**Background**

Schools and beginners want a small radio-controlled quadcopter to fly in halls, classrooms and calm yards. It hits walls, ceilings and furniture many times in a lesson, so each propeller needs a ball-shaped guard. Pupils do the repairs. Handset and charger already exist.

**Goals**

- Hover for 6 minutes on one charge, on about 13 W from a 3.7 V lithium cell.
- Lift at least 1.5 times its own weight at full throttle on a fresh cell.
- Meet a flat wall, floor or ceiling at any angle without a blade touching it.
- Survive a touchdown with its whole weight on one guard, with no blade contact.
- Let a pupil change a broken propeller or guard with one small screwdriver, without opening the body.

**Constraints**

- Volume: 50,000 a year.
- Factory cost: at most 12 euros, without handset and charger.
- Size: ready to fly, it fits a carton of 380 x 380 x 170 mm inside.
- Mass: at most 160 g with its cell.
- Use: 0 to 35 °C, dry.
- Radio: it answers the existing 2.4 GHz handset, and stops its motors when the signal is lost.
- A jammed propeller must not overheat its motor or wiring.
- Toy rules: the cell is reached only with a tool, and no small part comes loose when its compartment is opened. The cell is charged outside the craft.
- A switch on the craft must part the motors from the cell.

**Design reasoning**

## What the brief asks of each rotor

My first mass budget is 120 g, but my piece-by-piece estimate is nearer 140 g. I therefore size everything for 1.4 N, or 0.35 N a rotor. The worst landing puts all 1.4 N on one guard.

The carton limits the propeller. Filling its 170 mm height would make the guard rods about 12% longer and 40% more flexible (1.12³ ≈ 1.4). I stop at a 133 mm propeller in a cage 151 mm high. With rotor axes 135 mm from the centre, the craft is 341 mm square.

Hover through that disc takes 1.1 W of ideal power. With blades 64% efficient it is 1.77 W. At 4,100 rpm (429 rad/s) that is 4.1 mN m.

## Turning a large propeller with a cheap motor

An 8 x 20 mm coreless brushed motor gives 0.78 mN m an ampere and bears 1.5 A continuously.

| Option | Result | Verdict |
|---|---|---|
| Brushed, direct, 133 mm propeller | 4.1 / 0.78 = 5.3 A | overheats |
| Brushed, direct, 55 mm propeller | ideal power rises by 133/55 = 2.4 | about 3 min of flight |
| Brushless, direct | four three-phase controllers | works, but spends the cost aim |
| Brushed, geared 60:11 | about 1.3 A | chosen |

At 85% efficiency the gears give 0.78 x 5.45 x 0.85 = 3.6 mN m an ampere at the rotor. Hover needs 1.1 A, or about 1.3 A with the motor's idle current. The drive is rated at 5 mN m. At the 160 g limit hover needs 4.6 mN m, or about 1.4 A of the 1.5 A that the motor bears. That margin rests on estimated efficiencies, so the motor's heat must be measured at that weight and 35 °C.

Motor power in hover is 4 x (1.77/0.85 + 1.3² x 0.4) = 11 W. Idle current, switching and the board bring it to about 13 W, or 3.5 A. Using 80% of a 500 mAh cell gives 0.4/3.5 h = 6.9 min. At 160 g this would fall to 5.8 min, so grams matter.

## A ball made of few rods

| Guard | Why it wins or loses |
|---|---|
| Level ring only | The blades stand 5 mm above the ring, so a ceiling hits them. It also needs legs. |
| Ring and two upright hoops | The second hoop would pass through the arm, and four of them add about 8 g. |
| Ring and one hoop across the arm | Covers flat surfaces in a light touch, and the hoop is also the leg. Chosen, with an upright lip on the ring for harder knocks. |

The worst wall leans at 45°. The bare ring would hold it 73.5 x 0.707 + 1.3 = 53.3 mm from the ball's centre. The blade's highest outer corner reaches (63.9 + 5.6) x 0.707 = 49.1 mm, which would leave about 4 mm. The ring's lip ends 6 mm above the ring's middle and holds such a wall at (73.8 + 6) x 0.707 = 56.4 mm. From below, the ring's 53.3 mm stands against the blade's low corner at (66.5 - 0.9) x 0.707 = 46.4 mm. About 7 mm remains either way.

Front and rear rings of one side are a single moulding, joined by two arcs. It is symmetric front to rear, so one mould serves both sides.

Two spokes a ring stand on edge, 2.4 wide and 4 mm high at the hub. They run low to a radius of 36 mm, then rise to the ring from below, about 5 mm clear of the blades. A post plugged into the arm holds the ring's inboard side.

With 1.4 N on one hoop:

- **Hoop:** as a hinged half-ring, 0.18 x 1.4 x 74.5 = 19 N mm on 1.36 mm³, or 14 MPa.
- **Ring:** without help from the post, 0.7 x 37 = 26 N mm on 1.7 mm³ between clip and spoke, or 15 MPa.
- **Spoke:** likewise, 0.7 x 51 = 36 N mm on 3.8 mm³, or 9.5 MPa of bending with 6 MPa of twist at the hub, and about 8 MPa of twist near the ring.

Polypropylene yields near 25 MPa. The belly stands 26 mm above the floor, so a hard level landing ends on the belly.

## Holding the gears at 14.2 mm

Shells this large are a poor place for a gear centre distance. One small acetal carrier in each pod holds motor and rotor shaft instead. Two bronze bushes guide the shaft. Its collar takes the lift on the lower bush, and the propeller's adapter rests on the upper one. The adapter is pressed on to a fixed stop, which leaves 0.6 mm of end float with nothing to adjust.

At full throttle the tooth force is 8 mN m / 12 mm = 0.67 N, about 3 MPa at the tooth root. The gears run dry.

The grip of a small press fit is less than the usual scatter of a moulding. The bores for motor, bushes and shafts therefore have their own limits.

## Materials and processes at 50,000 a year

| Pieces | Material | Process | What it asks of the shape |
|---|---|---|---|
| Shells, cover, door, pod caps | PP | injection moulding; the cover is then flame-treated and pad-printed | 0.75 to 0.85 mm walls, draft, a seam at the arms' widest line |
| Guards, hoops | PP | injection moulding | round rods parted at mid-height, the lip drafted upward; hoops moulded flat |
| Propellers | PP | injection moulding | two hands, two moulds |
| Nose window | PC | injection moulding | flange trapped between the shells |
| Carrier, pinion, adapter | acetal | injection moulding | ground core pins at the fits |
| Spur wheel | PA6 | injection moulding | moulded 0.08 mm small on the radius, for swelling |
| Rotor shaft | stainless steel 420 | cold heading, hardening, grinding | collar upset from the wire |
| Flight board | FR4 | etched, machine-placed | one board for control, radio and motor switches |

ABS would also mould, but it is about a sixth heavier than PP. A stiff impact grade of PP suits knocks near 0 °C. Bought parts include motors, bushes, cell, connectors, switch, lamp and screws.

## Current, wires and stopping

Two 0.8 mm leads leave each motor's top, run down inside its tower and pass under hooks in the hollow arm to a keyed plug. The lamp's plug is smaller and fits no motor socket. A 31 mm wire is a quarter wave at 2.4 GHz.

Turned off, the switch opens a main transistor between cell and motors. Firmware must limit each motor to 3 A and cut all four after 0.1 s of a jam, or when the signal is lost. A resettable fuse backs up each motor. Slots in arms, caps and belly let air through.

The cell lies in a belly bay behind a door with one captive screw. Its plug is joined in the hand, outside the bay, and stowed behind the cell.

## Building and repairing it

1. Fit the board in the lower shell and set in the four finished drives.
2. Stand the nose window with its lamp in its groove, plug in motors and lamp, lower the upper shell, and drive ten screws from below.
3. Snap on the cover, already printed with its warning, and screw on the pod caps.
4. Add guards, propellers and hoops, then the cell and its door.

A propeller comes off with one screw, once the hoop that stands over it is unclipped by hand. A guard comes off with six, after its hoops and propellers. The body stays shut. A motor change does mean opening it.

## Check against the brief

| Target | Verdict |
|---|---|
| 6 min hover, 13 W | 6.9 min at about 13 W estimated, without the rods that the cage still needs; to be tested with them |
| Lift 1.5 times the weight | (5,650/4,100)² = 1.9 on a fresh cell, about 1.5 at 3.7 V, both without those rods; to be tested with them |
| Flat surface at any angle | met in a light touch, with about 7 mm; in a knock above about 1.2 N sideways the blades meet the lip before a wall that leans up to 20°, to be tested; missed in such a knock on a wall that leans further |
| Whole weight on one guard | at most about 15 MPa in hoop and ring; blade clearance under load to be tested |
| Repair with one screwdriver | met: one screw for a propeller, and six for a guard once its propellers are off, all 1.4 x 5 with a cross recess and driven from above |
| Carton 380 x 380 x 170 | met, 341 x 341 x 151 |
| At most 160 g | about 140 g estimated, without those rods; to be weighed with them |
| 0 to 35 °C | knocks and flight time at 0 °C, and the motors' heat at 35 °C, to be tested |
| 2.4 GHz, stop on lost signal | radio provided; firmware still to be written, and tested with the handset |
| Jammed propeller | current limit, cut-off and fuse; to be tested |
| Cell behind a tool, nothing loose | met: the cell comes out only with a tool, and the screw stays in the door. It is unplugged and charged outside the craft, which has no charging socket. With the snap-on cover prised off, an opening in the bay's roof ahead of the board would let a finger touch the pouch, so the roof is closed there, for 0.3 g. Its one window lies 4 mm under the board, and the gaps beside the switch's well are about 5 mm, too narrow for a finger |
| Switch parts motors from cell | through the main transistor; to be tested |
| 12 euros | not costed; brushed motors, moulded PP and the shared guard mould serve it, but the sum of bought parts, mouldings, moulds and assembly must be worked out before release |

Weak spots, all of them still open:

- The thin cage resists only about 1.2 N of sideways push, by estimate, before it meets the blades. The jam cut-off must then act. A knock at 1.5 m/s, taken up in the 5.7 mm between ring and blade tips, reaches 0.16 x 1.5² / 0.0057 = 63 N, more than bracing within 160 g can bear. The outer 140° of each ring therefore carries a lip 0.8 mm thick, as high as the blade tips, so that a blade strikes the guard and not the wall; the neighbouring cages keep flat surfaces off the rest. The blades meet the lip after 73.1 - 66.5 = 6.6 mm, when an upright wall is still 74.8 - 73.1 = 1.7 mm off. At 20° of lean they meet it after 7 mm, and would meet the wall after 8 mm. The four lips weigh 2.2 g, and have to be tested in such knocks. A wall that leans further pushes the lip down as well as in: at 45° it meets the blades after about 7 mm, and the lip would need 6.6/0.707 = 9.3 mm. There the need is still missed. Rods over the blade tips, which must still let the propeller out, have to be worked out; they cost grams and flight time.
- The rods will creep and lose some blade clearance. How much has to be worked out from the grade's creep data, and the rods made thicker if too little is left.
- The cage stops flat surfaces, not fingers or table corners. Rods with 10 mm gaps over and under the blades would add about 44 g, too much for the 160 g limit. Instead the blades' edges must be rounded and shown not to cut a dummy finger at full throttle. That is still missed: how round these edges, about 0.8 mm thick, have to be, and what lift it costs, must be found in that trial. A warning to keep hands, hair and faces away is to be pad-printed on the top cover, which is flame-treated first, since ink does not hold on bare PP.
- Full throttle draws about 9.3 A through a battery plug rated at 9 A continuous and 15 A peak. The firmware must hold the total to 9 A, or a larger plug must take its place.
- Dots show which propeller belongs on which arm, but do not stop a wrong one. Adapters and propellers of the two hands need different flats, so that only the right one fits.

The rods over the blade tips, the rounded blade edges, the different flats for the two hands and the printed warning are not drawn yet, and the craft must not be released without them.

design.py (build123d, millimetres) builds the pieces and their assembly, and ends with product, the parts list, where each made piece names the folder of its shop programs. Its other words: bodies: what moves as one, the first standing still; joins: how the copies of a body hold; joints: a tree, each at 0 in the pose drawn; holds_by: the pair that keeps a setting, or hand, or load; couples: gears, screws, belts and cables; cables: drawn only; order: each copy with the way it comes from, and how far; show: about six seconds of the product at work; yearly: how many are made in a year; spec: the ratings, loads, sizes and flows of such a product; turn: leaves its place by turning; drives: what moves each axis; balances: it walks, flies, swims or balances; tolerances: datums, sizes and fits that matter, by piece. Part 1 of 2:

FILE: design.py
"""Toy quadcopter with four hoop cages: four geared brushed rotors on one lithium cell."""
import math
from copy import deepcopy
from functools import cache

from build123d import *


# ---- Layout. The nose is at -y. Heights count from the seam of the two shells.
# The pieces of a pod are built about the rotor's axis, with +x pointing out along the arm.
ARM = 135  # middle of the craft to each rotor axis
CORNERS = {"front left": 315, "front right": 225, "rear right": 135, "rear left": 45}  # heading of each arm
BLADE_ANGLES = {"front left": 48, "front right": 134, "rear right": 44, "rear left": 138}
CLOCKWISE, ANTICLOCKWISE = ("front left", "rear right"), ("front right", "rear left")
FRONT = ("front left", "front right")
WALL, RIB = 0.8, 0.7
DRAFT, FINE_DRAFT, SHUT_DRAFT = 1, 0.6, 3  # walls; ribs, bosses and bores; where steel shuts on steel
PLAY, GRIP = 0.1, 0.04  # a side between mouldings; on the diameter of a press fit
LEAD_IN, ROOT_ROUND = 0.3, 0.3

# ---- Thread-forming pan head screws 1.4 x 5 and 1.4 x 4, and their bosses
SCREW, SCREW_HEAD, SCREW_HEAD_HIGH = 1.4, 2.7, 1.15
LONG_SCREW, SHORT_SCREW = 5, 4
PILOT, CLEAR_HOLE, HEAD_ROOM, BOSS = 1.1, 1.6, 3.1, 2.9
WELL, WELL_FLOOR, PILOT_DEEP = HEAD_ROOM + 2 * RIB, 1, 6.5

# ---- Hull. Rows: y, half width, height above the seam, depth below it
HULL = [(-73.5, 20.6, 5.8, 17.2), (-62, 23.6, 15.8, 18.3), (-48, 26.8, 22.8, 19.1), (-30, 29.6, 27.2, 19.6), (-10, 31, 28.8, 19.8), (10, 31, 28.8, 19.8),
        (30, 30, 27.8, 19.6), (47, 28, 25.7, 18.8), (60, 25.5, 23, 17), (68, 23, 20, 14.5), (72.5, 20, 16.3, 11.5), (75, 16, 11.5, 8)]
NOSE_Y, TAIL_Y = -72.5, 74.5
FLANK_LEAN, SHOULDER = 0.94, 1.2  # fullness of the hull's section
BELLY = -18  # flat underside
END_SCREWS_Y = (-55, 60)
BELLY_VENT, BELLY_VENTS_X, BELLY_VENTS_Y = (3, 19), (5.5, 10, 14.5), (-55.5, 57)  # air for the board, ahead of the cell's bay and behind it
GILL_X, GILL_Y, GILL_LONG, GILL_WIDE = 27.6, 3.5, 5.6, 2  # two raised ribs on each flank
BEAD = [(16.6, -58), (20.2, -48), (22.4, -36), (23.7, -10), (23.4, 16), (21.7, 42), (19, 58), (16.4, 68)]  # along each side of the top cover: half width, y
BEAD_WIDE, RELIEF, RELIEF_FOOT = 1, 0.4, 9  # bead and gills stand out by the relief

# ---- Arms
ARM_ROOT, ARM_TIP = (-120, 16.8), (-12, 9.5)  # place along the arm, radius
ROOT_BLEND, POD_BLEND = 4, 5
GROOVES_X, GROOVE_WIDE, GROOVE_DEEP = (-48, -41.5), 0.9, 0.3  # on the front arms only
ARM_SCREW_X, ARM_RIB_X, EAR = -84, -54, 1.5  # the rib's ears locate the upper shell
ARM_VENTS_X, ARM_VENT_LONG, ARM_VENT_WIDE, ARM_VENT_PITCH = (-39, -67.5), 23, 3.2, 4.6
LEAD, LEAD_Y, LEAD_Z = 0.8, 5, -1.6  # the motor leads and their way along the arm, below the seam
LEAD_HOOKS_X, LEAD_HOOK_Y, LEAD_HOOK_LIP, LEAD_HOOK_TIP = (-35, -72), (3.4, 7.8), 1.1, 2.7
DOT, DOT_HIGH, DOT_PITCH, ARM_DOT_X = 1.6, 0.4, 2.6, -53.2  # under arm and blade: one dot for a clockwise rotor, two for the others

# ---- Pods
POD_R, POD_TOP, POD_ROUND, POD_FLOOR = 17.5, 12, 10, -8
POD_BOWL = [(POD_R, 0), (17.3, -4.5), (15, -8.5), (11.5, -13)]  # control points: radius, z
TOWER, TOWER_TOP, WINDOW_WIDE, WINDOW_SILL = 13.8, 24.5, 4.4, 16.5
LUG_X, UPPER_LUG, LOWER_LUG, LUG_HIGH = 19.5, 4.6, 5.6, 6
CAP_R, CAP_BOTTOM, CAP_SEAT_R, CAP_WALL = 14.3, -13.5, 15.4, 0.75
CAP_SCREW_Y, CAP_BOSS_TOP, CAP_PILOT_HIGH = 9.5, -4.7, 1
POD_MOUTH, CAP_VENT, CAP_VENT_PITCH = 24.4, (23, 3.4), 4.6  # cooling air passes the gears, and no finger does

# ---- Guards. The craft stands on its four hoops.
RING_R, RING_Z, ROD = 73.5, 31.5, 2.6
HOOP_R, HOOP_ROD, LINK_ROD = 74.5, 2.4, 2.2
INNER_LINK, OUTER_LINK = (65, 233), (128.5, 309)  # x at its middle; bearing on the ring at which it ends
# The spokes stand on edge, and stay low until they are past the blades' low corners: 5 mm clear at rest, and still clear when a landing has let the belly down to the floor.
SPOKE_ANGLE, SPOKE_WIDE, SPOKE_Z = 60, 2.4, 10.7
SPOKE = [(11.9, SPOKE_Z, 0, 4), (36, SPOKE_Z, 12, 3.7), (71.5, 27, 45, 2.6), (RING_R, RING_Z, 66, 2.5)]  # oval sections: radius, z, tilt, height
HUB_R, HUB_ANGLE, HUB_BOTTOM, HUB_TOP = 12.5, 72, 8.5, 13
HUB_SCREW_R, HUB_SCREW_ANGLE = 6.3, 45
POST_X, POST_DEEP, POST_WIDE, POST_WALL, POST_BOTTOM, POST_TOP = -71.3, 4, 9.6, 0.8, 8.5, 33
POST_SCREW = [(-71, 0)]  # the craft's weight would lift the post out of its socket
CLIP, CLIP_LONG, CLIP_MOUTH = 4.8, 5, 2
COLLAR, COLLAR_LONG = 5, 1.2
LIP_TOP, LIP_ANGLE = 37.5, 70  # as high as the blade tips; the neighbouring cages keep flat surfaces off the rest of the ring
SEAM_Z = HOOP_R + HOOP_ROD / 2 - RING_Z  # of the seam above the floor

# ---- Propellers. Blade sections: x, then the top's z and the thickness at each of BLADE_Y
PROP_R, PROP_TOP, PROP_BOTTOM, SLEEVE, PROP_BORE = 66.5, 37.7, 18.4, 7.6, 5
BLADE_Y = (8, -4.5, -17)
BLADE = [(-1, (37.1, 36.8, 29), (1.2, 1.8, 1.1)), (19, (37.4, 34.7, 26.7), (0.75, 1, 0.95)), (43, (37.3, 34.5, 27.1), (0.75, 0.8, 0.9)), (67, (37.2, 34.5, 28), (0.75, 0.8, 0.9))]
BLADE_PLAN = [(0, -3), (5, -4), (19, -16.4), (PROP_R, -8), (63.5, 6.7), (9, 6.7), (0, 3)]
BLADE_DOT = (13, 3.5, 36.6)  # in the middle of the blade's wall

# ---- Drives
MODULE, PINION_TEETH, WHEEL_TEETH, PRESSURE_ANGLE, SHIFT, BACKLASH = 0.4, 11, 60, 20, 0.35, 0.08
WHEEL_SWELL = 0.08  # the nylon wheel grows by this on the radius in room air, and is moulded so much smaller
MOTOR_X = -MODULE * (PINION_TEETH + WHEEL_TEETH) / 2
MOTOR, MOTOR_LONG, MOTOR_SHAFT, MOTOR_SHAFT_OUT, MOTOR_NOSE = 8, 20, 1, 5, 3  # coreless motor 8 x 20
MOTOR_Z, MOTOR_LAND, MOTOR_GRIP, MOTOR_SLEEVE_TOP = WALL, 6, 0.1, 7.8  # its front face looks down; the acetal seat still grips when it runs warm
SHRINK_Z, SHRINK_LONG, SHRINK_WALL = 12, 4, 0.15  # the heat-shrink sleeve that holds the leads down the can's side
PINION_WIDE, PINION_BORE, PINION_FLOOR = 4.5, 0.95, 0.8
PINION_Z = MOTOR_Z - MOTOR_SHAFT_OUT - PINION_FLOOR  # it is pressed on until its floor meets the shaft's end
WHEEL_Z, WHEEL_WIDE, WHEEL_RIM_R, WHEEL_HUB, WHEEL_HUB_Z = -3.5, 2.2, 10.4, 3.6, -7
WHEEL_HOLES, WHEEL_HOLE, WHEEL_HOLE_R = 5, 5.4, 6.5
SHAFT_FOOT, JOURNAL, SHAFT_NECK = 1.7, 1.47, 1.4  # the knurl on the neck stays under the bushes' bore
NECK_LONG, SHAFT_LONG, SHAFT_Z, SHAFT_CHAMFER, KNURL_LONG = 7.6, 29, -7.5, 0.2, 4
SHAFT_COLLAR, SHAFT_COLLAR_HIGH = 2.7, 0.8  # the wheel is pressed against one face; the other carries the lift to the lower bush
BUSH_BORE, BUSH, BUSH_LONG, BUSH_FLANGE, BUSH_FLANGE_HIGH = 1.5, 3, 2, 4, 0.5
BUSH_GRIP = 0.07
PINION_BAND, BORE_BAND, MOTOR_BAND, SHAFT_BAND = (-0.03, 0.03), (-0.035, 0.035), (-0.045, 0.045), (-0.035, 0.015)  # limits of the press fits; the core pins are ground to suit
DECK, DECK_ARM, TUBE, TUBE_BODY, TUBE_TOP = 0.9, 3.2, 5.6, 4.6, 13  # the tube across its ribs, and between them
END_FLOAT = 0.3  # at each bush; with the adapter pressed down to its floor, shaft, bore, tube and flanges stray by 0.5 in all, of 0.6
WHEEL_HUB_TOP = -BUSH_FLANGE_HIGH - END_FLOAT - SHAFT_COLLAR_HIGH
FOOT_LONG = WHEEL_HUB_TOP - SHAFT_Z
ADAPTER_Z = TUBE_TOP + BUSH_FLANGE_HIGH + END_FLOAT
ADAPTER_SHANK, ADAPTER_FLATS, ADAPTER_TOP, ADAPTER_FLOOR = 4.8, 3.6, 27.5, 1.2
PEG_Y, PEG_X, PEG, PEG_HIGH = 14.7, -21.8, 1.3, 1.6

# ---- Top cover. Outline: half width, y
COVER = [(13.6, -71.6), (17, -56), (19.6, -38), (20.8, -10), (20.5, 16), (18.8, 42), (16.5, 58), (14.2, 68.5)]
COVER_GAP, COVER_WALL = 0.05, 0.85
HATCH = [(16, -52), (17.7, -39), (17.7, 39), (15.2, 57)]  # the opening under it
END_HATCHES = [((0, -63), (26, 10)), ((0, 65), (24, 4.5))]  # two more, to save weight: middle and size
HATCH_FLOOR, BRIDGE, BRIDGE_Y, BRIDGE_THICK = 17, 7, -4.5, 1.6  # the board's screws and plugs lie clear of the bridge
HOOK_X, HOOK_Y, HOOK_WIDE, HOOK_THICK, HOOK_ROOT, CATCH_Z, BARB, BARB_FALL = 16.9, 24, 6, 1.2, 23, 15, 0.6, 0.3
GUSSET_LONG, CHEEK, CHEEK_Z = 16, (10, 0.9), 26.5  # a gusset behind each catch; two cheeks astride the bridge

# ---- Nose window and lamp
NOSE_RIM, LENS = 1.5, 1
LENS_FLANGE, LENS_DEEP, NOSE_RIB_X = 0.5, 2.3, 11
LAMP, LAMP_Z, LAMP_SLEEVE, LAMP_LEGS = 3, -5.5, 4.5, 4  # LED 3 mm

# ---- Battery bay and door
BAY_HALF, BAY_Y, BAY_ROOF, DOOR, DOOR_RIM, DOOR_LEDGE = 13.1, (-30.3, 32), -9.2, 0.8, 4, 1.4
CELL, CELL_Y, CELL_STOP = (25, 42, 7), -9, 4.5  # it lies against the roof, between the front wall and two ribs
PAD, PAD_PITCH = (16, 5, 1), 30  # the closed door squeezes two pads by a third, and stays clear of the pouch
ROOF_WINDOWS = [((-2.5, 17), (14, 25))]  # middle and size; only under the board, where no finger reaches the cell
TONGUE_X, TONGUE_WIDE, TONGUE_OVER = 11, 3.4, 1.2
DOOR_SCREW, DOOR_SCREW_HEAD, DOOR_SCREW_HEAD_HIGH, DOOR_SCREW_LONG = 1.6, 3.2, 1.3, 5  # ISO 7045; a toy's cell is reached only with a tool
INSERT, INSERT_LONG, KEEPER, KEEPER_HIGH, DOOR_CUP = 2.6, 3, 3, 0.5, 5.4  # brass insert; the washer that keeps the screw in the door; the cup for its head
DOOR_SCREW_AT = [(0, BAY_Y[0] - 3.4)]
DOOR_SCREW_Z = BELLY + DOOR_SCREW_HEAD_HIGH + PLAY
DOOR_SEAT = DOOR_SCREW_Z + DOOR
INSERT_Z = DOOR_SEAT + KEEPER_HIGH + 2 * PLAY
# Cell and board each have a lead of some 40 mm. Plug and socket are joined in the hand, outside the bay, and then stowed behind the cell.
CELL_LEAD, CELL_BEND, STOW_Y = 1.6, 4.8, 29.5
CELL_PITCH, CELL_PIN, POWER_SOCKET, POWER_NOSE = 2, 1, (5.6, 3.4, 5), 3.8  # the 2.0 mm plug with solid pins (BT2.0), for cell and motors
MOTOR_PLUG_LONG, CELL_PLUG_LONG, CELL_SOCKET_LONG = 4, 7, 7

# ---- Flight board with its sockets and switch
BOARD_HALF, BOARD_Y, BOARD_Z, BOARD_THICK, BOARD_CORNER = 14, (-15, 43.5), -4.5, 0.8, 2
BOARD_TOP = BOARD_Z + BOARD_THICK
BOARD_SCREWS = [(x, y) for y in (1.5, 40.5) for x in (-11, 11)]
# Every socket stands the same way round: key toward +y, plus at -x.
MOTOR_SOCKETS = {"front left": (5.8, -11.5), "front right": (-10, -11.5), "rear right": (-10, 35.3), "rear left": (5.8, 35.3)}
LAMP_SOCKET, PIGTAIL, SWITCH_Y, AERIAL = (0, -11.5), (8.3, STOW_Y - 2 * CELL_BEND), 39.5, (-11.5, 26.5)
BOARD_REST, BOARD_RESTS = (RIB, 5), [(x, LAMP_SOCKET[1]) for x in (BAY_HALF, -BAY_HALF)]  # two ribs over the bay's walls take the push on the front plugs
PLUG_PITCH, PLUG_PIN, SOCKET, SOCKET_FLOOR, PLUG_HIGH = 1.25, 0.3, (4.25, 3.2, 4.2), 1.2, 4.4  # the lamp's: 1.25 mm wire-to-board, 2 ways
SWITCH, SWITCH_PITCH, LEVER, SWITCH_TRAVEL = (8.5, 3.7, 3.5), 2.5, (2, 1.5, 9), 2  # the lever ends 1 inside the belly
SWITCH_WELL, SWITCH_WELL_ROOF = (15, 13), -13
PLUG_HOLE, CELL_HOLE, SWITCH_HOLE, AERIAL_HOLE = 0.5, 1.2, 0.9, 0.6
AERIAL_HIGH, AERIAL_LONG, AERIAL_WIRE = 14, 19.5, 0.5  # 31 mm along the wire: a quarter wave

UP = (Align.CENTER, Align.CENTER, Align.MIN)
DOWN = (Align.CENTER, Align.CENTER, Align.MAX)
PODS = {name: Rot(0, 0, heading) * Pos(ARM, 0, 0) for name, heading in CORNERS.items()}
PITCH = ARM * math.cos(math.radians(45))  # x and y of a rotor axis


def polar(r, angle):
    return r * math.cos(math.radians(angle)), r * math.sin(math.radians(angle))


def lean(high, angle):
    return abs(high) * math.tan(math.radians(angle))


AXIS = [(0, 0)]
PEGS = [(0, PEG_Y), (0, -PEG_Y), (PEG_X, 0)]
HUB_SCREWS = [polar(HUB_SCREW_R, way * HUB_SCREW_ANGLE) for way in (1, -1)]
CAP_SCREWS = [(0, CAP_SCREW_Y), (0, -CAP_SCREW_Y)]
BODY_SCREWS = [polar(ARM + ARM_SCREW_X, heading) for heading in CORNERS.values()] + [(0, y) for y in END_SCREWS_Y]
LUG_SCREWS = [polar(ARM + LUG_X, heading) for heading in CORNERS.values()]
HOOKS = [(way, y) for way in (1, -1) for y in (HOOK_Y, -HOOK_Y)]
POWER_PINS = [(k * CELL_PITCH / 2, 0) for k in (-1, 1)]
BAY_MID, BAY_LONG = sum(BAY_Y) / 2, BAY_Y[1] - BAY_Y[0]


# ======== Features that many pieces share
def level(z):
    return Plane.XY.offset(z)


def round_post(places, d, z0, z1, taper=FINE_DRAFT, mode=Mode.ADD):
    """Round bosses or holes of diameter d at z0, narrowing toward z1 by the taper."""
    r0, r1, high = d / 2, d / 2 - lean(z1 - z0, taper), abs(z1 - z0)
    axes = [Plane((x, y, z0), x_dir=(*polar(1, 100), 0), z_dir=(0, 0, z1 - z0)) for x, y in places]
    add([Solid.make_cone(r0, r1, high, axis) if taper else Solid.make_cylinder(r0, high, axis) for axis in axes], mode=mode)


def square_post(places, size, z0, z1, taper=FINE_DRAFT, mode=Mode.ADD):
    """Ribs or pockets of that size at z0, narrowing toward z1 by the taper."""
    less = 2 * lean(z1 - z0, taper)
    ends = [[Wire.make_rect(size[0] - k, size[1] - k, Plane((x, y, z))) for z, k in ((z0, 0), (z1, less))] for x, y in places]
    add([Solid.make_loft(pair, ruled=True) for pair in ends], mode=mode)


def drafted(plan, z0, z1, taper=FINE_DRAFT, mode=Mode.ADD):
    """A sketch laid at z0 and extruded to z1, narrowing by the taper."""
    solids = [Solid.extrude(Pos(0, 0, z0) * face, (0, 0, z1 - z0)) for face in plan.faces()]
    if taper:
        neutral = Plane((0, 0, z0), z_dir=(0, 0, z1 - z0))
        solids = [solid.draft(solid.faces().filter_by(lambda f: abs(f.normal_at().Z) < 0.5), neutral, taper) for solid in solids]
    add(solids, mode=mode)


def slot_post(places, size, z0, z1, taper=FINE_DRAFT, mode=Mode.ADD):
    """Lugs or vents with round ends."""
    with BuildSketch() as plan:
        with Locations(*places):
            SlotOverall(max(size), min(size), rotation=0 if size[0] > size[1] else 90)
    drafted(plan.sketch, z0, z1, taper, mode)


def lead_in(places, d, z, way, size=LEAD_IN, mode=Mode.SUBTRACT):
    """The chamfer at the mouth z of a hole that runs up (way 1) or down."""
    round_post(places, d + 2 * size, z, z + way * (size + 0.1), 45, mode)


def sector(r, half_angle, back=0):
    """A sector about +x, its straight sides moved out by back."""
    apex = (-back / math.sin(math.radians(half_angle)), 0)
    ends = [polar(r, way * (half_angle + math.degrees(math.asin(back / r)))) for way in (1, -1)]
    with BuildSketch() as plan:
        with BuildLine():
            Polyline(ends[0], apex, ends[1])
            ThreePointArc(ends[1], (r, 0), ends[0])
        make_face()
    return plan.sketch


def dots(x, y, count, z0, z1):
    """The raised marks by which a propeller is matched to its arm."""
    round_post([(x + (k - (count - 1) / 2) * DOT_PITCH, y) for k in range(count)], DOT, z0, z1, 10)


def at_pods(shape, names=CORNERS):
    return [PODS[name] * deepcopy(solid) for name in names for solid in shape.solids()]


# ======== The skin. Side 1 lies above the seam and -1 below; inset 0 is the outside, WALL the room within.
def arch(y, half, high):
    """Half of the hull's section, from seam to seam."""
    poles = [(half, 0), (FLANK_LEAN * half, SHOULDER * high), (half, high), (-half, high), (-FLANK_LEAN * half, SHOULDER * high), (-half, 0)]
    return Edge.make_bezier(*[Vector(x, y, z) for x, z in poles])


@cache
def hull(side, inset):
    sections = []
    for k, row in enumerate(HULL):
        before, after = HULL[max(k - 1, 0)], HULL[min(k + 1, len(HULL) - 1)]
        half, high = (row[i] - inset * math.hypot(1, (after[i] - before[i]) / (after[0] - before[0])) for i in (1, 2 if side > 0 else 3))
        curve = arch(row[0], half, side * high)
        sections.append(Wire([curve, Edge.make_line(curve @ 1, curve @ 0)]))
    return Solid.make_loft(sections)


def arm_radius(x):
    return ARM_ROOT[1] + (ARM_TIP[1] - ARM_ROOT[1]) * (x - ARM_ROOT[0]) / (ARM_TIP[0] - ARM_ROOT[0])


def arm(side, inset):
    axis = Plane((ARM_ROOT[0], 0, 0), x_dir=(0, 0, -side), z_dir=(1, 0, 0))
    cone = Solid.make_cone(ARM_ROOT[1] - inset, ARM_TIP[1] - inset, ARM_TIP[0] - ARM_ROOT[0], axis)
    return cone.split(Plane.XY, Keep.TOP if side > 0 else Keep.BOTTOM)


def dome(inset):
    with BuildPart() as part:
        round_post(AXIS, 2 * (POD_R - inset), 0, POD_TOP - inset, DRAFT)
        fillet(part.edges().group_by(Axis.Z)[-1], POD_ROUND - inset)
    return part.part


def bowl(inset):
    poles = [(r - inset * a, z + inset * b) for (r, z), (a, b) in zip(POD_BOWL, [(1, 0), (1, 0.2), (0.9, 0.5), (0.8, 0.6)])]
    with BuildPart() as part:
        with BuildSketch(Plane.XZ):
            with BuildLine():
                Bezier(*poles)
                Polyline(poles[-1], (0, poles[-1][1]), (0, 0), poles[0])
            make_face()
        revolve(axis=Axis.Z)
    return part.part


def meeting_edges(shape):
    """The curves in which two round bodies meet."""
    return [e for e in shape.edges().filter_by(GeomType.BSPLINE) if abs(e.center().Z) > 2]


@cache
def limb(side, inset):
    """An arm with its pod."""
    with BuildPart() as part:
        add([arm(side, inset), dome(inset) if side > 0 else bowl(inset)])
        fillet([e for e in meeting_edges(part) if e.center().X < 0], POD_BLEND + inset)
        if side > 0:
            with BuildPart() as tower:
                round_post([(MOTOR_X, 0)], TOWER - 2 * inset, TOWER_TOP - inset, 4, -DRAFT)
                fillet(tower.edges().group_by(Axis.Z)[-1], 1.1 - inset)
            drafted(sector(POD_R + 2, HUB_ANGLE, PLAY + inset), HUB_BOTTOM - inset, POD_TOP + 2, -DRAFT, Mode.SUBTRACT)  # seat of the guard's hub
        else:
            round_post(AXIS, 2 * (CAP_SEAT_R + inset), POD_FLOOR + inset, BELLY, -SHUT_DRAFT, Mode.SUBTRACT)  # seat of the cap
    return part.part


@cache
def skin(side, inset):
    with BuildPart() as part:
        add(hull(side, inset))
        add(at_pods(limb(side, inset)))
        fillet([e for e in meeting_edges(part) if 15 < abs(e.center().X) < 40 and abs(e.center().Y) < 50], ROOT_BLEND + inset)
        with BuildSketch(Plane.YZ):  # flat nose and tail
            for y, out in ((NOSE_Y + inset, -1), (TAIL_Y - inset, 1)):
                Polygon((y + out * lean(40, DRAFT), -side * 40), (y + out * 5, 0), (y + out * 5, side * 40), (y - out * lean(40, DRAFT), side * 40), align=None)
        extrude(amount=30, both=True, mode=Mode.SUBTRACT)
        if side < 0:
            with Locations((0, 0, BELLY + inset)):
                Box(70, 160, 5, align=DOWN, mode=Mode.SUBTRACT)
    return part.part


def relief():
    """The bead beside the top cover, and the gills."""
    with BuildPart() as raised:
        with BuildSketch(level(RELIEF_FOOT)):
            with BuildLine():
                inner, outer = (Spline(*[(x + way * BEAD_WIDE / 2, y) for x, y in BEAD]) for way in (-1, 1))
                Line(inner @ 0, outer @ 0)
                Line(inner @ 1, outer @ 1)
            make_face()
            with Locations((GILL_X, GILL_Y), (GILL_X, -GILL_Y)):
                SlotOverall(GILL_LONG, GILL_WIDE)
            mirror(about=Plane.YZ)
        extrude(amount=25, dir=(0, 0, 1))
        add(hull(1, -RELIEF), mode=Mode.INTERSECT)
    return raised.part


@cache
def outside(side):
    """The skin with the screw lugs at the pods' tips, and what stands out from it."""
    lug = UPPER_LUG if side > 0 else LOWER_LUG
    with BuildPart() as fittings:
        slot_post([(LUG_X - lug / 2, 0)], (2 * lug, lug), 0, side * LUG_HIGH, DRAFT)
        if side > 0:
            fillet(fittings.edges().group_by(Axis.Z)[-1], 0.6)
        else:
            with BuildPart():  # pilot for the cap
                round_post(AXIS, 2 * (CAP_R - CAP_WALL - PLAY), POD_FLOOR + 0.3, POD_FLOOR - CAP_PILOT_HIGH, 2 * SHUT_DRAFT)
                round_post(AXIS, 2 * (CAP_R - CAP_WALL - PLAY - RIB - 0.15), POD_FLOOR + 0.3, POD_FLOOR - CAP_PILOT_HIGH, -DRAFT, Mode.SUBTRACT)
    with BuildPart() as part:
        add(skin(side, 0))
        add(at_pods(fittings.part))
        if side > 0:
            add(relief())
        else:
            for count, names in enumerate((CLOCKWISE, ANTICLOCKWISE), 1):
                with BuildPart(mode=Mode.PRIVATE) as marks:
                    dots(ARM_DOT_X, 0, count, WALL / 2 - arm_radius(ARM_DOT_X), -DOT_HIGH - arm_radius(ARM_DOT_X))
                add(at_pods(marks.part, names))
    return part.part


def nose_outline(y, less):
    """The hull's first section, made smaller all round."""
    _, half, high, deep = HULL[0]
    return Face(Wire([arch(y, half - less, high + 0.8 - less), arch(y, half - less, less - deep)]))


def nose_opening():
    return Solid.extrude(nose_outline(NOSE_Y - 1, NOSE_RIM), (0, 1 + 2 * WALL, 0))


def nose_ribs(z0, z1):
    """They back the nose window."""
    square_post([(x, NOSE_Y + LENS_DEEP + 1.6) for x in (NOSE_RIB_X, -NOSE_RIB_X)], (RIB, 3), z0, z1, -FINE_DRAFT, Mode.SUBTRACT)


def grooves(side, inset, wide):
    """Two Vs round each front arm."""
    with BuildPart() as rings:
        with BuildSketch():
            for x in GROOVES_X:
                r = arm_radius(x) - inset
                Polygon((x, r - GROOVE_DEEP), (x + wide, r + GROOVE_DEEP), (x - wide, r + GROOVE_DEEP), align=None)
        revolve(axis=Axis((0, 0, 0), (side, 0, 0)), revolution_arc=180)
    return at_pods(rings.part, FRONT)


# ======== Upper shell
@cache
def upper_room():
    """The hollow of the upper shell, less its bosses, sockets and ribs."""
    with BuildPart() as fittings:
        round_post(AXIS, TUBE + 3 * PLAY + 2 * WALL, HUB_BOTTOM - WALL, POD_TOP, -DRAFT)  # collar round the carrier's tube
        square_post([(POST_X, 0)], (POST_DEEP + 2 * (RIB + PLAY), POST_WIDE + 2 * (RIB + PLAY)), POST_BOTTOM - RIB, POST_BOTTOM + 7, -DRAFT)
        round_post(POST_SCREW, BOSS, POST_BOTTOM - LONG_SCREW + 0.5, POST_BOTTOM, -FINE_DRAFT)
        stops = [(MOTOR_X, way * (MOTOR / 2 + 0.9)) for way in (1, -1)]  # they keep the motor down in its sleeve
        square_post(stops, (WALL, 3.4), MOTOR_Z + MOTOR_LONG + 2 * PLAY, TOWER_TOP, -FINE_DRAFT)
    with BuildPart() as room:
        add(skin(1, WALL))
        add(at_pods(fittings.part), mode=Mode.SUBTRACT)
        add(grooves(1, WALL, 2 * GROOVE_WIDE), mode=Mode.SUBTRACT)
        round_post(BODY_SCREWS, BOSS, 0, 25, -FINE_DRAFT, Mode.SUBTRACT)
        nose_ribs(2, 12)
        with BuildPart(mode=Mode.SUBTRACT):  # the bridge across the hatch is thicker: it leads the melt to both flanks
            square_post([(0, BRIDGE_Y)], (2 * HATCH[1][0] + 11, BRIDGE + 1), 8, 30, -DRAFT)
            add(hull(1, BRIDGE_THICK), mode=Mode.SUBTRACT)
        for way, y in HOOKS:  # catches for the cover's hooks, each with a gusset to the flank
            square_post([(way * (HOOK_X + PLAY + 0.8), y)], (1.6, HOOK_WIDE + 1), CATCH_Z, 28, -FINE_DRAFT, Mode.SUBTRACT)
            ends = [Wire.make_rect(long, thick, Plane((way * (HOOK_X + 1 + long / 2), y, z))) for long, thick, z in ((1.5, RIB, CATCH_Z + 0.3), (GUSSET_LONG, RIB + 0.3, 28))]
            add(Solid.make_loft(ends, ruled=True), mode=Mode.SUBTRACT)
    return room.part


@cache
def upper_pilots():
    """Pilot holes of the shell screws."""
    with BuildPart() as holes:
        for places, deep in ((BODY_SCREWS, PILOT_DEEP), (LUG_SCREWS, LONG_SCREW)):
            round_post(places, PILOT, 0, deep, 0)
            lead_in(places, PILOT, 0, 1, mode=Mode.ADD)
    return holes.part


@cache
def upper_openings():
    """All that is sunk into the upper shell from above."""
    with BuildPart() as in_pod:
        with BuildPart():  # four windows in the tower
            for angle in range(45, 360, 90):
                with BuildSketch(Plane((MOTOR_X, 0, 0), x_dir=(*polar(1, angle + 90), 0), z_dir=(*polar(1, angle), 0)).offset(TOWER / 2 - 1.7)) as window:
                    half, flare = WINDOW_WIDE / 2, lean(TOWER_TOP + 1 - WINDOW_SILL, DRAFT)
                    Polygon((-half, WINDOW_SILL), (half, WINDOW_SILL), (half + flare, TOWER_TOP + 1), (-half - flare, TOWER_TOP + 1), align=None)
                    fillet(window.vertices().group_by(Axis.Y)[0], 1.2)
                extrude(amount=2.5)
        round_post(AXIS, TUBE + 3 * PLAY, HUB_BOTTOM - WALL - 0.5, POD_TOP + 1, -DRAFT)
        round_post(HUB_SCREWS, CLEAR_HOLE, HUB_BOTTOM - WALL - 0.5, HUB_BOTTOM + 1, -DRAFT)
        square_post([(POST_X, 0)], (POST_DEEP + 2 * PLAY, POST_WIDE + 2 * PLAY), POST_BOTTOM, POST_BOTTOM + 7, -DRAFT)  # socket of the ring's post
        round_post(POST_SCREW, PILOT, POST_BOTTOM, POST_BOTTOM - LONG_SCREW, 0)
        lead_in(POST_SCREW, PILOT, POST_BOTTOM, -1, mode=Mode.ADD)
    with BuildPart() as openings:
        with BuildSketch(mode=Mode.PRIVATE) as hatch:
            Polygon(*HATCH, *[(-x, y) for x, y in HATCH[::-1]], align=None)
            with Locations((0, BRIDGE_Y)):
                Rectangle(60, BRIDGE, mode=Mode.SUBTRACT)
            fillet(hatch.vertices(), 3)
        drafted(hatch.sketch, HATCH_FLOOR, 31, -FINE_DRAFT)
        for middle, size in END_HATCHES:
            slot_post([middle], size, RELIEF_FOOT - 2, 25, -FINE_DRAFT)
        for way, y in HOOKS:  # room for each hook, down to its catch
            square_post([(way * (HATCH[1][0] - 1), y)], (1.9, HOOK_WIDE + 2), CATCH_Z + 1, HATCH_FLOOR + 0.5, -FINE_DRAFT)
        add(at_pods(in_pod.part))
        add(grooves(1, 0, GROOVE_WIDE))
    return openings.part


@cache
def make_upper_shell():
    with BuildPart() as shell:
        add(outside(1))
        add(upper_room(), mode=Mode.SUBTRACT)
        add(upper_openings(), mode=Mode.SUBTRACT)
        add(upper_pilots(), mode=Mode.SUBTRACT)
        add(nose_opening(), mode=Mode.SUBTRACT)
    return shell.part


# ======== Lower shell
def lead_notch():
    """The motor leads lie in a notch of each arm's rib; the rib is cut away beside it."""
    inner = arm_radius(ARM_RIB_X) - WALL - 2
    with BuildPart() as notch:
        with BuildSketch(Plane.YZ.offset(ARM_RIB_X)):
            Polygon((-inner, 2), (-inner + 0.5, -5), (0, -8), (LEAD_Y - LEAD - 1.4, -5), (LEAD_Y - LEAD - 1.2, LEAD_Z + 1), (LEAD_Y - LEAD - 0.3, LEAD_Z + 1),
                    (LEAD_Y - LEAD - 0.2, LEAD_Z - LEAD), (LEAD_Y + LEAD + 0.2, LEAD_Z - LEAD), (LEAD_Y + LEAD + 0.3, LEAD_Z + 1), (inner, LEAD_Z + 1), (inner + 0.2, 2), align=None)
        extrude(amount=2, both=True)
    return notch.part


@cache
def lower_room():
    """The hollow of the lower shell, less its bay, wells, posts and ribs."""
    with BuildPart() as fittings:
        square_post([(ARM_RIB_X, 0)], (RIB + 0.05, 28), 0, -13, -FINE_DRAFT)
        add(lead_notch(), mode=Mode.SUBTRACT)
        square_post([(x, sum(LEAD_HOOK_Y) / 2) for x in LEAD_HOOKS_X], (RIB + 0.05, LEAD_HOOK_Y[1] - LEAD_HOOK_Y[0]), 0, -14, -FINE_DRAFT)  # hooks that hold the leads down
        square_post([(0, way * (PEG_Y + 1)) for way in (1, -1)], (2, 4.2), 0, POD_FLOOR, -FINE_DRAFT)  # seats of the carrier
        round_post([(PEG_X, 0)], 2.2, 0, -11, -FINE_DRAFT)
        round_post(CAP_SCREWS, BOSS, CAP_BOSS_TOP, POD_FLOOR, -FINE_DRAFT)
    with BuildPart() as room:
        add(skin(-1, WALL))
        add(at_pods(fittings.part), mode=Mode.SUBTRACT)
        add(grooves(-1, WALL, 2 * GROOVE_WIDE), mode=Mode.SUBTRACT)
        round_post(BODY_SCREWS, WELL, 0, BELLY, -FINE_DRAFT, Mode.SUBTRACT)
        nose_ribs(-12, BELLY)
        with BuildPart(mode=Mode.SUBTRACT):
            middle, long = [(0, BAY_MID - (RIB + 0.5) / 2)], BAY_LONG + RIB - 0.5  # the bay is shut in front, and open behind for the door's tongues
            square_post(middle, (2 * (BAY_HALF + RIB), long), BAY_ROOF + RIB, BELLY, -DRAFT)  # its sides and roof
            square_post(middle, (2 * (BAY_HALF + DOOR_LEDGE + RIB + 0.05), long), BELLY + DOOR_RIM + PLAY + WALL, BELLY, -DRAFT)  # the door's ledges
            for wide, top in ((DOOR_CUP + 2 * (PLAY + WALL), DOOR_SEAT + WALL), (2 * INSERT, INSERT_Z + INSERT_LONG + 1 + WALL)):  # round the screw's cup; boss of the insert
                slot_post([(0, DOOR_SCREW_AT[0][1] + 1)], (wide, wide + 2), top, BELLY, -DRAFT)
            square_post([(0, SWITCH_Y)], (SWITCH_WELL[0] + 2 * RIB, SWITCH_WELL[1] + 2 * RIB), SWITCH_WELL_ROOF + RIB, BELLY, -DRAFT)
            round_post(BOARD_SCREWS[:2], BOSS + 0.3, BOARD_Z, BAY_ROOF, -FINE_DRAFT)
            round_post(BOARD_SCREWS[2:], BOSS, BOARD_Z, BELLY, -FINE_DRAFT)
            square_post(BOARD_RESTS, BOARD_REST, BOARD_Z, BAY_ROOF, -FINE_DRAFT)
    return room.part


@cache
def lower_locators():
    """What stands above the seam: the ribs' ears, the wells' rims and the carriers' pegs."""
    with BuildPart() as in_pod:
        inner = arm_radius(ARM_RIB_X) - WALL
        with BuildSketch(Plane.YZ.offset(ARM_RIB_X)):
            for way in (1, -1):
                Polygon(*[(way * y, z) for y, z in ((inner - 1.8, 0), (inner - PLAY, 0), (inner - PLAY - 0.4, EAR), (inner - 1.7, EAR))[::way]], align=None)
        extrude(amount=RIB / 2, both=True)
        round_post(PEGS, PEG, 0, PEG_HIGH - LEAD_IN, 0)
        round_post(PEGS, PEG, PEG_HIGH - LEAD_IN, PEG_HIGH, 35)
    with BuildPart() as locators:
        round_post(BODY_SCREWS, WELL, 0, 1, DRAFT)
        round_post(BODY_SCREWS, BOSS + 2 * PLAY, 0, 1, -DRAFT, Mode.SUBTRACT)
        add(at_pods(in_pod.part))
    return locators.part


@cache
def lower_pilots():
    """Pilot holes of the board's screws."""
    with BuildPart() as holes:
        round_post(BOARD_SCREWS, PILOT, BOARD_Z, BAY_ROOF + WALL, 0)
        lead_in(BOARD_SCREWS, PILOT, BOARD_Z, -1, mode=Mode.ADD)
    return holes.part


@cache
def lower_openings():
    """All that is sunk into the lower shell from below."""
    with BuildPart() as in_pod:
        with BuildSketch(mode=Mode.PRIVATE) as mouth:
            Circle(POD_MOUTH / 2)
            with Locations(*[(x, y + math.copysign(WELL / 2, y)) for x, y in CAP_SCREWS]):
                SlotCenterToCenter(WELL, WELL + 0.3, rotation=90, mode=Mode.SUBTRACT)
        drafted(mouth.sketch, POD_FLOOR + WALL + 0.5, POD_FLOOR - 0.5, -SHUT_DRAFT)
        round_post(CAP_SCREWS, PILOT, CAP_BOSS_TOP, POD_FLOOR, 0)
        lead_in(CAP_SCREWS, PILOT, POD_FLOOR, 1, mode=Mode.ADD)
        slot_post([(x, k * ARM_VENT_PITCH) for x in ARM_VENTS_X for k in (-1, 0, 1)], (ARM_VENT_LONG, ARM_VENT_WIDE), -6, -15, -DRAFT)
        square_post([(x, LEAD_Y) for x in LEAD_HOOKS_X], (2, 2 * (LEAD + PLAY)), -LEAD_HOOK_LIP, -6.5, -SHUT_DRAFT)  # the hooks' undersides are formed through the vents
        square_post([(x, LEAD_HOOK_Y[0] + 0.7) for x in LEAD_HOOKS_X], (2, 1.7), -LEAD_HOOK_TIP, -6.5, -SHUT_DRAFT)
    with BuildPart() as openings:
        square_post([(0, BAY_MID)], (2 * BAY_HALF, BAY_LONG - 2 * lean(BELLY - BAY_ROOF, DRAFT)), BAY_ROOF, BELLY, -DRAFT)
        stops = [(x, CELL_Y + CELL[1] / 2 + 0.8) for x in (BAY_HALF, -BAY_HALF)]  # for the cell's rear end
        square_post(stops, (2 * CELL_STOP, WALL), BELLY + DOOR + 1, BAY_ROOF + 1, -FINE_DRAFT, Mode.SUBTRACT)
        square_post([(0, BAY_MID)], (2 * (BAY_HALF + DOOR_LEDGE), BAY_LONG), BELLY + DOOR_RIM + PLAY, BELLY - 1, -DRAFT)
        slot_post([(0, DOOR_SCREW_AT[0][1] + DOOR_CUP / 2 + PLAY)], (DOOR_CUP + 2 * PLAY, 2 * (DOOR_CUP + 2 * PLAY)), DOOR_SEAT, BELLY - 1, -DRAFT)
        round_post(DOOR_SCREW_AT, KEEPER + 3 * PLAY, INSERT_Z, BELLY, -DRAFT)
        round_post(DOOR_SCREW_AT, INSERT, INSERT_Z + INSERT_LONG + 1, BELLY, 0)
        for middle, size in ROOF_WINDOWS:
            square_post([middle], size, BAY_ROOF + RIB + 0.5, BAY_ROOF - 0.5, -SHUT_DRAFT)
        notch = (PIGTAIL[0] - CELL_PITCH, PIGTAIL[1])  # it grips the board's lead, so that no flexing reaches the solder
        slot_post([notch], (3 * CELL_PITCH + CELL_LEAD, CELL_LEAD - 0.15), BAY_ROOF + RIB + 0.5, BAY_ROOF - 0.5, -SHUT_DRAFT)
        slot_post([(way * x, y) for way in (1, -1) for x in BELLY_VENTS_X for y in BELLY_VENTS_Y], BELLY_VENT, -9, BELLY - 1, -DRAFT)
        square_post([(0, SWITCH_Y)], SWITCH_WELL, SWITCH_WELL_ROOF, BELLY - 1, -DRAFT)
        square_post([(0, SWITCH_Y)], (LEVER[0] + SWITCH_TRAVEL + 1, LEVER[1] + 1), SWITCH_WELL_ROOF + RIB + 0.5, SWITCH_WELL_ROOF - 0.5, -SHUT_DRAFT)
        for places, z in ((BODY_SCREWS, BELLY - 1), (LUG_SCREWS, -LUG_HIGH - 1)):
            round_post(places, HEAD_ROOM, -WELL_FLOOR, z, -FINE_DRAFT)
            round_post(places, CLEAR_HOLE, 0, -2 * WELL_FLOOR, 0)
        add(grooves(-1, 0, GROOVE_WIDE))
        add(at_pods(in_pod.part))
    return openings.part


@cache
def make_lower_shell():
    with BuildPart() as shell:
        add(outside(-1))
        add(lower_room(), mode=Mode.SUBTRACT)
        add(lower_openings(), mode=Mode.SUBTRACT)
        add(lower_pilots(), mode=Mode.SUBTRACT)
        add(nose_opening(), mode=Mode.SUBTRACT)
        add(lower_locators())
    return shell.part


# ======== Covers
def cover_hook():
    """A hook on the +x side. The steep back of its barb lets go when the cover is prised up at one end, with 5 to 10 N."""
    tip, back = HOOK_X + PLAY + BARB, HOOK_X - HOOK_THICK
    with BuildPart() as hook:
        with BuildSketch(Plane.XZ):
            Polygon((back - 0.2, 30), (back + 0.1, CATCH_Z - 2.5), (HOOK_X - 0.1, CATCH_Z - 2.5), (tip, CATCH_Z - 2 * BARB_FALL), (tip, CATCH_Z - BARB_FALL),
                    (HOOK_X, CATCH_Z), (HOOK_X, HOOK_ROOT), (tip, HOOK_ROOT), (tip + 0.1, 30), align=None)
        extrude(amount=HOOK_WIDE, both=True)
        square_post([(HOOK_X, 0)], (6, HOOK_WIDE), 30, CATCH_Z - 3, mode=Mode.INTERSECT)
    return hook.part


@cache
def make_top_cover():
    with BuildPart() as hooks:
        add([Pos(0, y, 0) * Rot(0, 0, 90 - 90 * way) * cover_hook() for way, y in HOOKS])
        cheeks = [(0, BRIDGE_Y + way * (BRIDGE + CHEEK[1] + PLAY) / 2) for way in (1, -1)]  # they hold the cover fore and aft
        square_post(cheeks, CHEEK, CHEEK_Z, 30, -FINE_DRAFT)
        add(hull(1, -COVER_GAP - COVER_WALL / 2), mode=Mode.INTERSECT)
    with BuildPart() as cover:
        with BuildSketch(level(2)) as plan:
            with BuildLine():
                right = Spline(*COVER)
                left = Spline(*[(-x, y) for x, y in COVER])
                Line(right @ 0, left @ 0)
                SagittaArc(left @ 1, right @ 1, 1.5)
            make_face()
            fillet(plan.vertices(), 2)
        extrude(amount=32, dir=(0, 0, 1))
        add(hull(1, -COVER_GAP - COVER_WALL), mode=Mode.INTERSECT)
        add(hull(1, -COVER_GAP), mode=Mode.SUBTRACT)
        add(hooks.part)
    return cover.part


@cache
def make_nose_window():
    """Built about the nose's plane; its flange lies behind the shells' rim."""
    with BuildPart() as window:
        extrude(nose_outline(0, NOSE_RIM + PLAY), amount=LENS_DEEP, dir=(0, 1, 0))
        extrude(nose_outline(LENS_DEEP - LENS, NOSE_RIM - LENS_FLANGE), amount=LENS, dir=(0, 1, 0))
        extrude(nose_outline(LENS, NOSE_RIM + PLAY + LENS), amount=LENS_DEEP, dir=(0, 1, 0), mode=Mode.SUBTRACT)
        with Locations(Location((0, LENS, LAMP_Z), (-90, 0, 0))):  # sleeve of the lamp
            Cone(LAMP / 2 + PLAY + LENS + 0.1, LAMP / 2 + PLAY + LENS, LAMP_SLEEVE, align=UP)
            Cylinder(LAMP / 2 + PLAY, LAMP_SLEEVE, align=UP, mode=Mode.SUBTRACT)
        floor = window.faces().filter_by(Plane.XZ).filter_by(lambda f: abs(f.center().Y - LENS) < 0.01).sort_by(SortBy.AREA)[-1]
        fillet(floor.edges(), ROOT_ROUND)
    return window.part


@cache
def make_battery_door():
    """A closed plate with two tongues at the rear, a cup for its screw at the front and a stiffening rim along each side."""
    with BuildPart() as door:
        with BuildSketch(level(BELLY)):
            with Locations((0, BAY_MID)):
                RectangleRounded(2 * (BAY_HALF + DOOR_LEDGE - PLAY), BAY_LONG - 3 * PLAY, 0.6)
            with Locations(*DOOR_SCREW_AT):
                Rectangle(DOOR_CUP - 1, DOOR_CUP, align=(Align.CENTER, Align.MIN))
        extrude(amount=DOOR)
        with Locations(*[(x, BAY_Y[1] + TONGUE_OVER - 2, BELLY + DOOR / 2) for x in (TONGUE_X, -TONGUE_X)]):
            Box(TONGUE_WIDE, 4, DOOR / 2 + WALL + COVER_GAP, align=UP)
        with Locations((0, BAY_Y[1] - 1.5 * PLAY, BELLY)):  # the tongues lie on the shell's floor
            Box(2 * BAY_HALF, 2 * TONGUE_OVER, WALL + COVER_GAP, align=(Align.CENTER, Align.MIN, Align.MIN), mode=Mode.SUBTRACT)
        rim = BAY_HALF + DOOR_LEDGE - PLAY - DOOR / 2
        square_post([(x, BAY_MID) for x in (rim, -rim)], (DOOR, BAY_LONG - 2), BELLY + DOOR, BELLY + DOOR_RIM)
        round_post(DOOR_SCREW_AT, DOOR_CUP, BELLY, DOOR_SEAT, DRAFT)
        round_post(DOOR_SCREW_AT, DOOR_SCREW_HEAD + 4 * PLAY, DOOR_SCREW_Z, BELLY, -DRAFT, Mode.SUBTRACT)
        round_post(DOOR_SCREW_AT, DOOR_SCREW + 3 * PLAY, DOOR_SCREW_Z, DOOR_SEAT, 0, Mode.SUBTRACT)
    return door.part


@cache
def make_pod_cap():
    with BuildPart() as cap:
        round_post(AXIS, 2 * CAP_R, POD_FLOOR, CAP_BOTTOM, 2 * DRAFT)
        fillet(cap.edges().group_by(Axis.Z)[0], 1.2)
        with BuildPart(mode=Mode.SUBTRACT) as hollow:
            round_post(AXIS, 2 * (CAP_R - CAP_WALL), POD_FLOOR, CAP_BOTTOM + CAP_WALL, 2 * DRAFT)
            fillet(hollow.edges().group_by(Axis.Z)[0], 0.4)
        round_post(CAP_SCREWS, WELL, POD_FLOOR, CAP_BOTTOM + WALL / 2, -FINE_DRAFT)
        round_post(CAP_SCREWS, HEAD_ROOM, POD_FLOOR - WALL, CAP_BOTTOM, -FINE_DRAFT, Mode.SUBTRACT)
        round_post(CAP_SCREWS, CLEAR_HOLE, POD_FLOOR, CAP_BOTTOM, 0, Mode.SUBTRACT)
        slot_post([(0, k * CAP_VENT_PITCH) for k in (-1, 0, 1)], CAP_VENT, CAP_BOTTOM, CAP_BOTTOM + 2 * WALL, 0, Mode.SUBTRACT)
    return cap.part


# ======== Guards
def guard_hub():
    with BuildPart() as hub:
        drafted(sector(HUB_R, HUB_ANGLE), HUB_TOP, HUB_BOTTOM)
        fillet(hub.edges().group_by(Axis.Z)[-1].filter_by(GeomType.CIRCLE), 0.8)
        with BuildPart(mode=Mode.SUBTRACT):  # cored from below, outside the screw bosses and between the spokes' roots
            drafted(sector(HUB_R - 1, SPOKE_ANGLE, -0.5), HUB_BOTTOM, HUB_TOP - 1)
            round_post(AXIS, TUBE + 4, HUB_BOTTOM, HUB_TOP, -FINE_DRAFT, Mode.SUBTRACT)
            round_post(HUB_SCREWS, WELL + 0.3, HUB_BOTTOM, HUB_TOP, -FINE_DRAFT, Mode.SUBTRACT)
        round_post(AXIS, TUBE + 2 * PLAY, HUB_TOP, HUB_BOTTOM, -FINE_DRAFT, Mode.SUBTRACT)
        round_post(HUB_SCREWS, HEAD_ROOM, HUB_BOTTOM + WELL_FLOOR, HUB_TOP, -FINE_DRAFT, Mode.SUBTRACT)
        round_post(HUB_SCREWS, CLEAR_HOLE, HUB_TOP, HUB_BOTTOM, 0, Mode.SUBTRACT)
    return hub.part


def post_channel():
    """The hollow of the post, open toward the rotor and above."""
    with BuildPart() as channel:
        square_post([(POST_X + POST_WALL + 0.5, 0)], (POST_DEEP + 1, POST_WIDE - 2 * POST_WALL), POST_BOTTOM + WELL_FLOOR, POST_TOP + 1, -FINE_DRAFT)
    return channel.part


def ring_post():
    """It plugs into the arm, and is screwed down through its floor."""
    grow = 2 * lean(RING_Z - POST_BOTTOM, FINE_DRAFT)
    with BuildPart() as post:
        square_post([(POST_X, 0)], (POST_DEEP, POST_WIDE), POST_BOTTOM, RING_Z, -FINE_DRAFT)
        square_post([(POST_X, 0)], (POST_DEEP + grow, POST_WIDE + grow), RING_Z, POST_TOP, DRAFT)
        round_post(POST_SCREW, CLEAR_HOLE, POST_BOTTOM, POST_BOTTOM + 2 * WELL_FLOOR, 0, Mode.SUBTRACT)
        with BuildSketch(Plane.XZ):  # the flanges fall away under the blade tips
            x = POST_X - POST_DEEP / 2 + 1.5
            Polygon((x, POST_TOP + 1), (x, POST_TOP), (x + 4, POST_TOP - 4), (x + 4, POST_TOP + 1), align=None)
        extrude(amount=POST_WIDE, both=True, mode=Mode.SUBTRACT)
    return post.part


def spoke():
    """Along +x."""
    sections = []
    for r, z, tilt, high in SPOKE:
        along, up = polar(1, tilt)
        sections.append(Wire([Edge.make_ellipse(high / 2, SPOKE_WIDE / 2, Plane((r, 0, z), x_dir=(-up, 0, along), z_dir=(along, 0, up)))]))
    (r0, z0, _, _), under_ring = SPOKE[-2], RING_R - ROD / 2 + 0.05
    with BuildPart() as part:
        add(Solid.make_loft(sections, ruled=True))
        with BuildSketch(Plane.XZ):  # flat sides under the ring, so that it leaves the mould
            Polygon((under_ring, z0 + (RING_Z - z0) * (under_ring - r0) / (RING_R - r0)), (RING_R, RING_Z), (under_ring, RING_Z), align=None)
        extrude(amount=SPOKE_WIDE / 2 + 0.05, both=True)
    return part.part

def ring_lip():
    """It stands on the ring's outer side; in a hard knock the blades strike it, and not a wall that leans up to 20 degrees. One near 45 degrees still reaches them first."""
    with BuildPart() as lip:
        round_post(AXIS, 2 * RING_R + WALL, RING_Z, LIP_TOP)
        round_post(AXIS, 2 * RING_R - WALL, RING_Z, LIP_TOP, -FINE_DRAFT, Mode.SUBTRACT)
        drafted(sector(RING_R + 5, LIP_ANGLE), RING_Z - 1, LIP_TOP + 1, 0, Mode.INTERSECT)
    return lip.part


@cache
def cage():
    """One ring with its collars, spokes, hub and post."""
    with BuildPart() as part:
        with Locations((0, 0, RING_Z)):
            Torus(RING_R, ROD / 2)
        off = math.degrees((CLIP_LONG / 2 + 2 * PLAY + COLLAR_LONG / 2) / RING_R)
        for angle in (90 - off, 90 + off, -90 - off, -90 + off):  # collars beside each clip
            with Locations(Rot(0, 0, angle) * Pos(RING_R, 0, RING_Z) * Rot(90, 0, 0)):
                Cylinder(COLLAR / 2, COLLAR_LONG)
        add(ring_lip())
        for angle in (SPOKE_ANGLE, -SPOKE_ANGLE):
            add(Rot(0, 0, angle) * spoke())
        add(guard_hub())
        add(ring_post())
        add(post_channel(), mode=Mode.SUBTRACT)
    return part.part


@cache
def make_guard():
    """The front and the rear cage of one side, joined by two links."""
    with BuildPart() as guard:
        add(at_pods(cage(), ("front left", "rear left")))
        for middle, bearing in (INNER_LINK, OUTER_LINK):
            x, y = (PITCH + v for v in polar(RING_R, bearing))
            way = Edge.make_three_point_arc((x, -y, RING_Z), (middle, 0, RING_Z), (x, y, RING_Z))
            with BuildSketch(Plane(way @ 0, x_dir=(0, 0, 1), z_dir=way % 0)):
                Circle(LINK_ROD / 2)
            sweep(path=way)
    return guard.part


@cache
def make_hoop():
    """Moulded flat; each clip opens toward the middle."""
    with BuildPart() as hoop:
        Torus(HOOP_R, HOOP_ROD / 2, rotation=(0, 0, 45))
        with PolarLocations(RING_R, 2, 90):
            Cylinder(CLIP / 2, CLIP_LONG)
            Cylinder((ROD + PLAY) / 2, CLIP_LONG, mode=Mode.SUBTRACT)
        with BuildSketch():
            with PolarLocations(RING_R, 2, 90):
                Polygon((0, CLIP_MOUTH / 2), (-1.3, CLIP_MOUTH / 2), (-4, CLIP_MOUTH), (-4, -CLIP_MOUTH), (-1.3, -CLIP_MOUTH / 2), (0, -CLIP_MOUTH / 2), align=None)
        extrude(amount=CLIP_LONG, both=True, mode=Mode.SUBTRACT)
    return hoop.part


# ======== Propellers
def blade_sheet():
    """The cambered, twisting sheet from which a blade is trimmed."""
    sections = []
    for x, tops, thick in BLADE:
        top = [Vector(x, y, z) for y, z in zip(BLADE_Y, tops)]
        under = [Vector(x, y, z - t) for y, z, t in zip(BLADE_Y, tops, thick)]
        sections.append(Wire([Edge.make_spline(top), Edge.make_line(top[2], under[2]), Edge.make_spline(under[::-1]), Edge.make_line(under[0], top[0])]))
    return Solid.make_loft(sections)


def flatted(d, flats):
    with BuildSketch() as plan:
        Circle(d / 2)
        Rectangle(d + 1, flats, mode=Mode.INTERSECT)
    return plan.sketch


def propeller_with(marks):
    """An anticlockwise propeller, with so many dots under each blade."""
    with BuildPart() as blade:
        with BuildSketch(level(PROP_BOTTOM)) as plan:
            Polygon(*BLADE_PLAN, align=None)
            fillet([v for v in plan.vertices() if v.X > 15], 1.8)
            fillet([v for v in plan.vertices() if 1 < v.X < 10], 6)
        extrude(amount=PROP_TOP)
        add(blade_sheet(), mode=Mode.INTERSECT)
        dots(*BLADE_DOT[:2], marks, BLADE_DOT[2], BLADE_DOT[2] - WALL / 2 - DOT_HIGH - PLAY)
    with BuildPart() as propeller:
        round_post(AXIS, SLEEVE, PROP_TOP - 1.5, PROP_BOTTOM)
        round_post(AXIS, SLEEVE, PROP_TOP - 1.5, PROP_TOP, 10)
        add([blade.part, Rot(0, 0, 180) * deepcopy(blade.part)])
        drafted(flatted(ADAPTER_SHANK + 2 * PLAY, ADAPTER_FLATS + 2 * PLAY), ADAPTER_TOP, PROP_BOTTOM, -FINE_DRAFT, Mode.SUBTRACT)
        round_post(AXIS, PROP_BORE, PROP_TOP, ADAPTER_TOP + WELL_FLOOR, DRAFT, Mode.SUBTRACT)
        round_post(AXIS, CLEAR_HOLE, PROP_TOP, PROP_BOTTOM, 0, Mode.SUBTRACT)
    return propeller.part


@cache
def make_propeller_b():
    """Turns anticlockwise, seen from above."""
    with BuildPart() as propeller:
        add(propeller_with(2))
    return propeller.part


@cache
def make_propeller_a():
    """Turns clockwise, seen from above."""
    with BuildPart() as propeller:
        add(propeller_with(1))
        mirror(about=Plane.XZ, mode=Mode.REPLACE)
    return propeller.part


# ======== Drives
def gear_plan(teeth, shift, addendum=1.0):
    """Involute teeth, the first one on +x."""
    pitch, angle = MODULE * teeth / 2, math.radians(PRESSURE_ANGLE)
    base, root, tip = pitch * math.cos(angle), pitch + MODULE * (shift - 1.25), pitch + MODULE * (shift + addendum)
    start = max(base, root)

    def half_tooth(r):
        roll = math.acos(min(base / r, 1))
        return math.degrees((math.pi / 2 + 2 * shift * math.tan(angle)) / teeth - BACKLASH / 4 / pitch + math.tan(angle) - angle - math.tan(roll) + roll)

    edges = []
    for k in range(teeth):
        at, step = 360 * k / teeth, 360 / teeth
        rising, falling = ([polar(r, at + way * half_tooth(r)) for r in (start, (start + tip) / 2, tip)] for way in (-1, 1))
        gap = [polar(root, a) for a in (at + half_tooth(start), at + step / 2, at + step - half_tooth(start))]
        edges += [Edge.make_three_point_arc(*rising), Edge.make_line(rising[2], falling[2]), Edge.make_three_point_arc(*falling[::-1]), Edge.make_three_point_arc(*gap)]
        if root < base:
            edges += [Edge.make_line(falling[0], gap[0]), Edge.make_line(gap[2], polar(start, at + step - half_tooth(start)))]
    return Face(Wire(edges))


@cache
def make_pinion():
    with BuildPart() as pinion:
        extrude(gear_plan(PINION_TEETH, SHIFT, 0.8), amount=PINION_WIDE, dir=(0, 0, 1))
        round_post(AXIS, PINION_BORE, PINION_FLOOR, PINION_WIDE, 0, Mode.SUBTRACT)
        lead_in(AXIS, PINION_BORE, PINION_WIDE, -1)
    return pinion.part


@cache
def make_spur_wheel():
    with BuildPart() as wheel:
        extrude(Pos(0, 0, WHEEL_Z) * Rot(0, 0, 180 / WHEEL_TEETH) * gear_plan(WHEEL_TEETH, -SHIFT - WHEEL_SWELL / MODULE), amount=WHEEL_WIDE, dir=(0, 0, 1))
        recess = (WHEEL_WIDE - WALL) / 2
        round_post(AXIS, 2 * WHEEL_RIM_R, WHEEL_Z, WHEEL_Z + recess, 5, Mode.SUBTRACT)
        round_post(AXIS, 2 * WHEEL_RIM_R, WHEEL_Z + WHEEL_WIDE, WHEEL_Z + WHEEL_WIDE - recess, 5, Mode.SUBTRACT)
        for end in (WHEEL_HUB_Z, WHEEL_HUB_TOP):
            round_post(AXIS, WHEEL_HUB, WHEEL_Z + WHEEL_WIDE / 2, end, DRAFT)
        web = wheel.edges().filter_by(GeomType.CIRCLE).filter_by_position(Axis.Z, WHEEL_Z + recess - 0.01, WHEEL_Z + WHEEL_WIDE - recess + 0.01)
        fillet(web, ROOT_ROUND)
        with PolarLocations(WHEEL_HOLE_R, WHEEL_HOLES):
            Hole(WHEEL_HOLE / 2)
        round_post(AXIS, SHAFT_FOOT - GRIP, WHEEL_HUB_Z, WHEEL_HUB_TOP, 0, Mode.SUBTRACT)
        lead_in(AXIS, SHAFT_FOOT - GRIP, WHEEL_HUB_TOP, -1, 0.2)
    return wheel.part
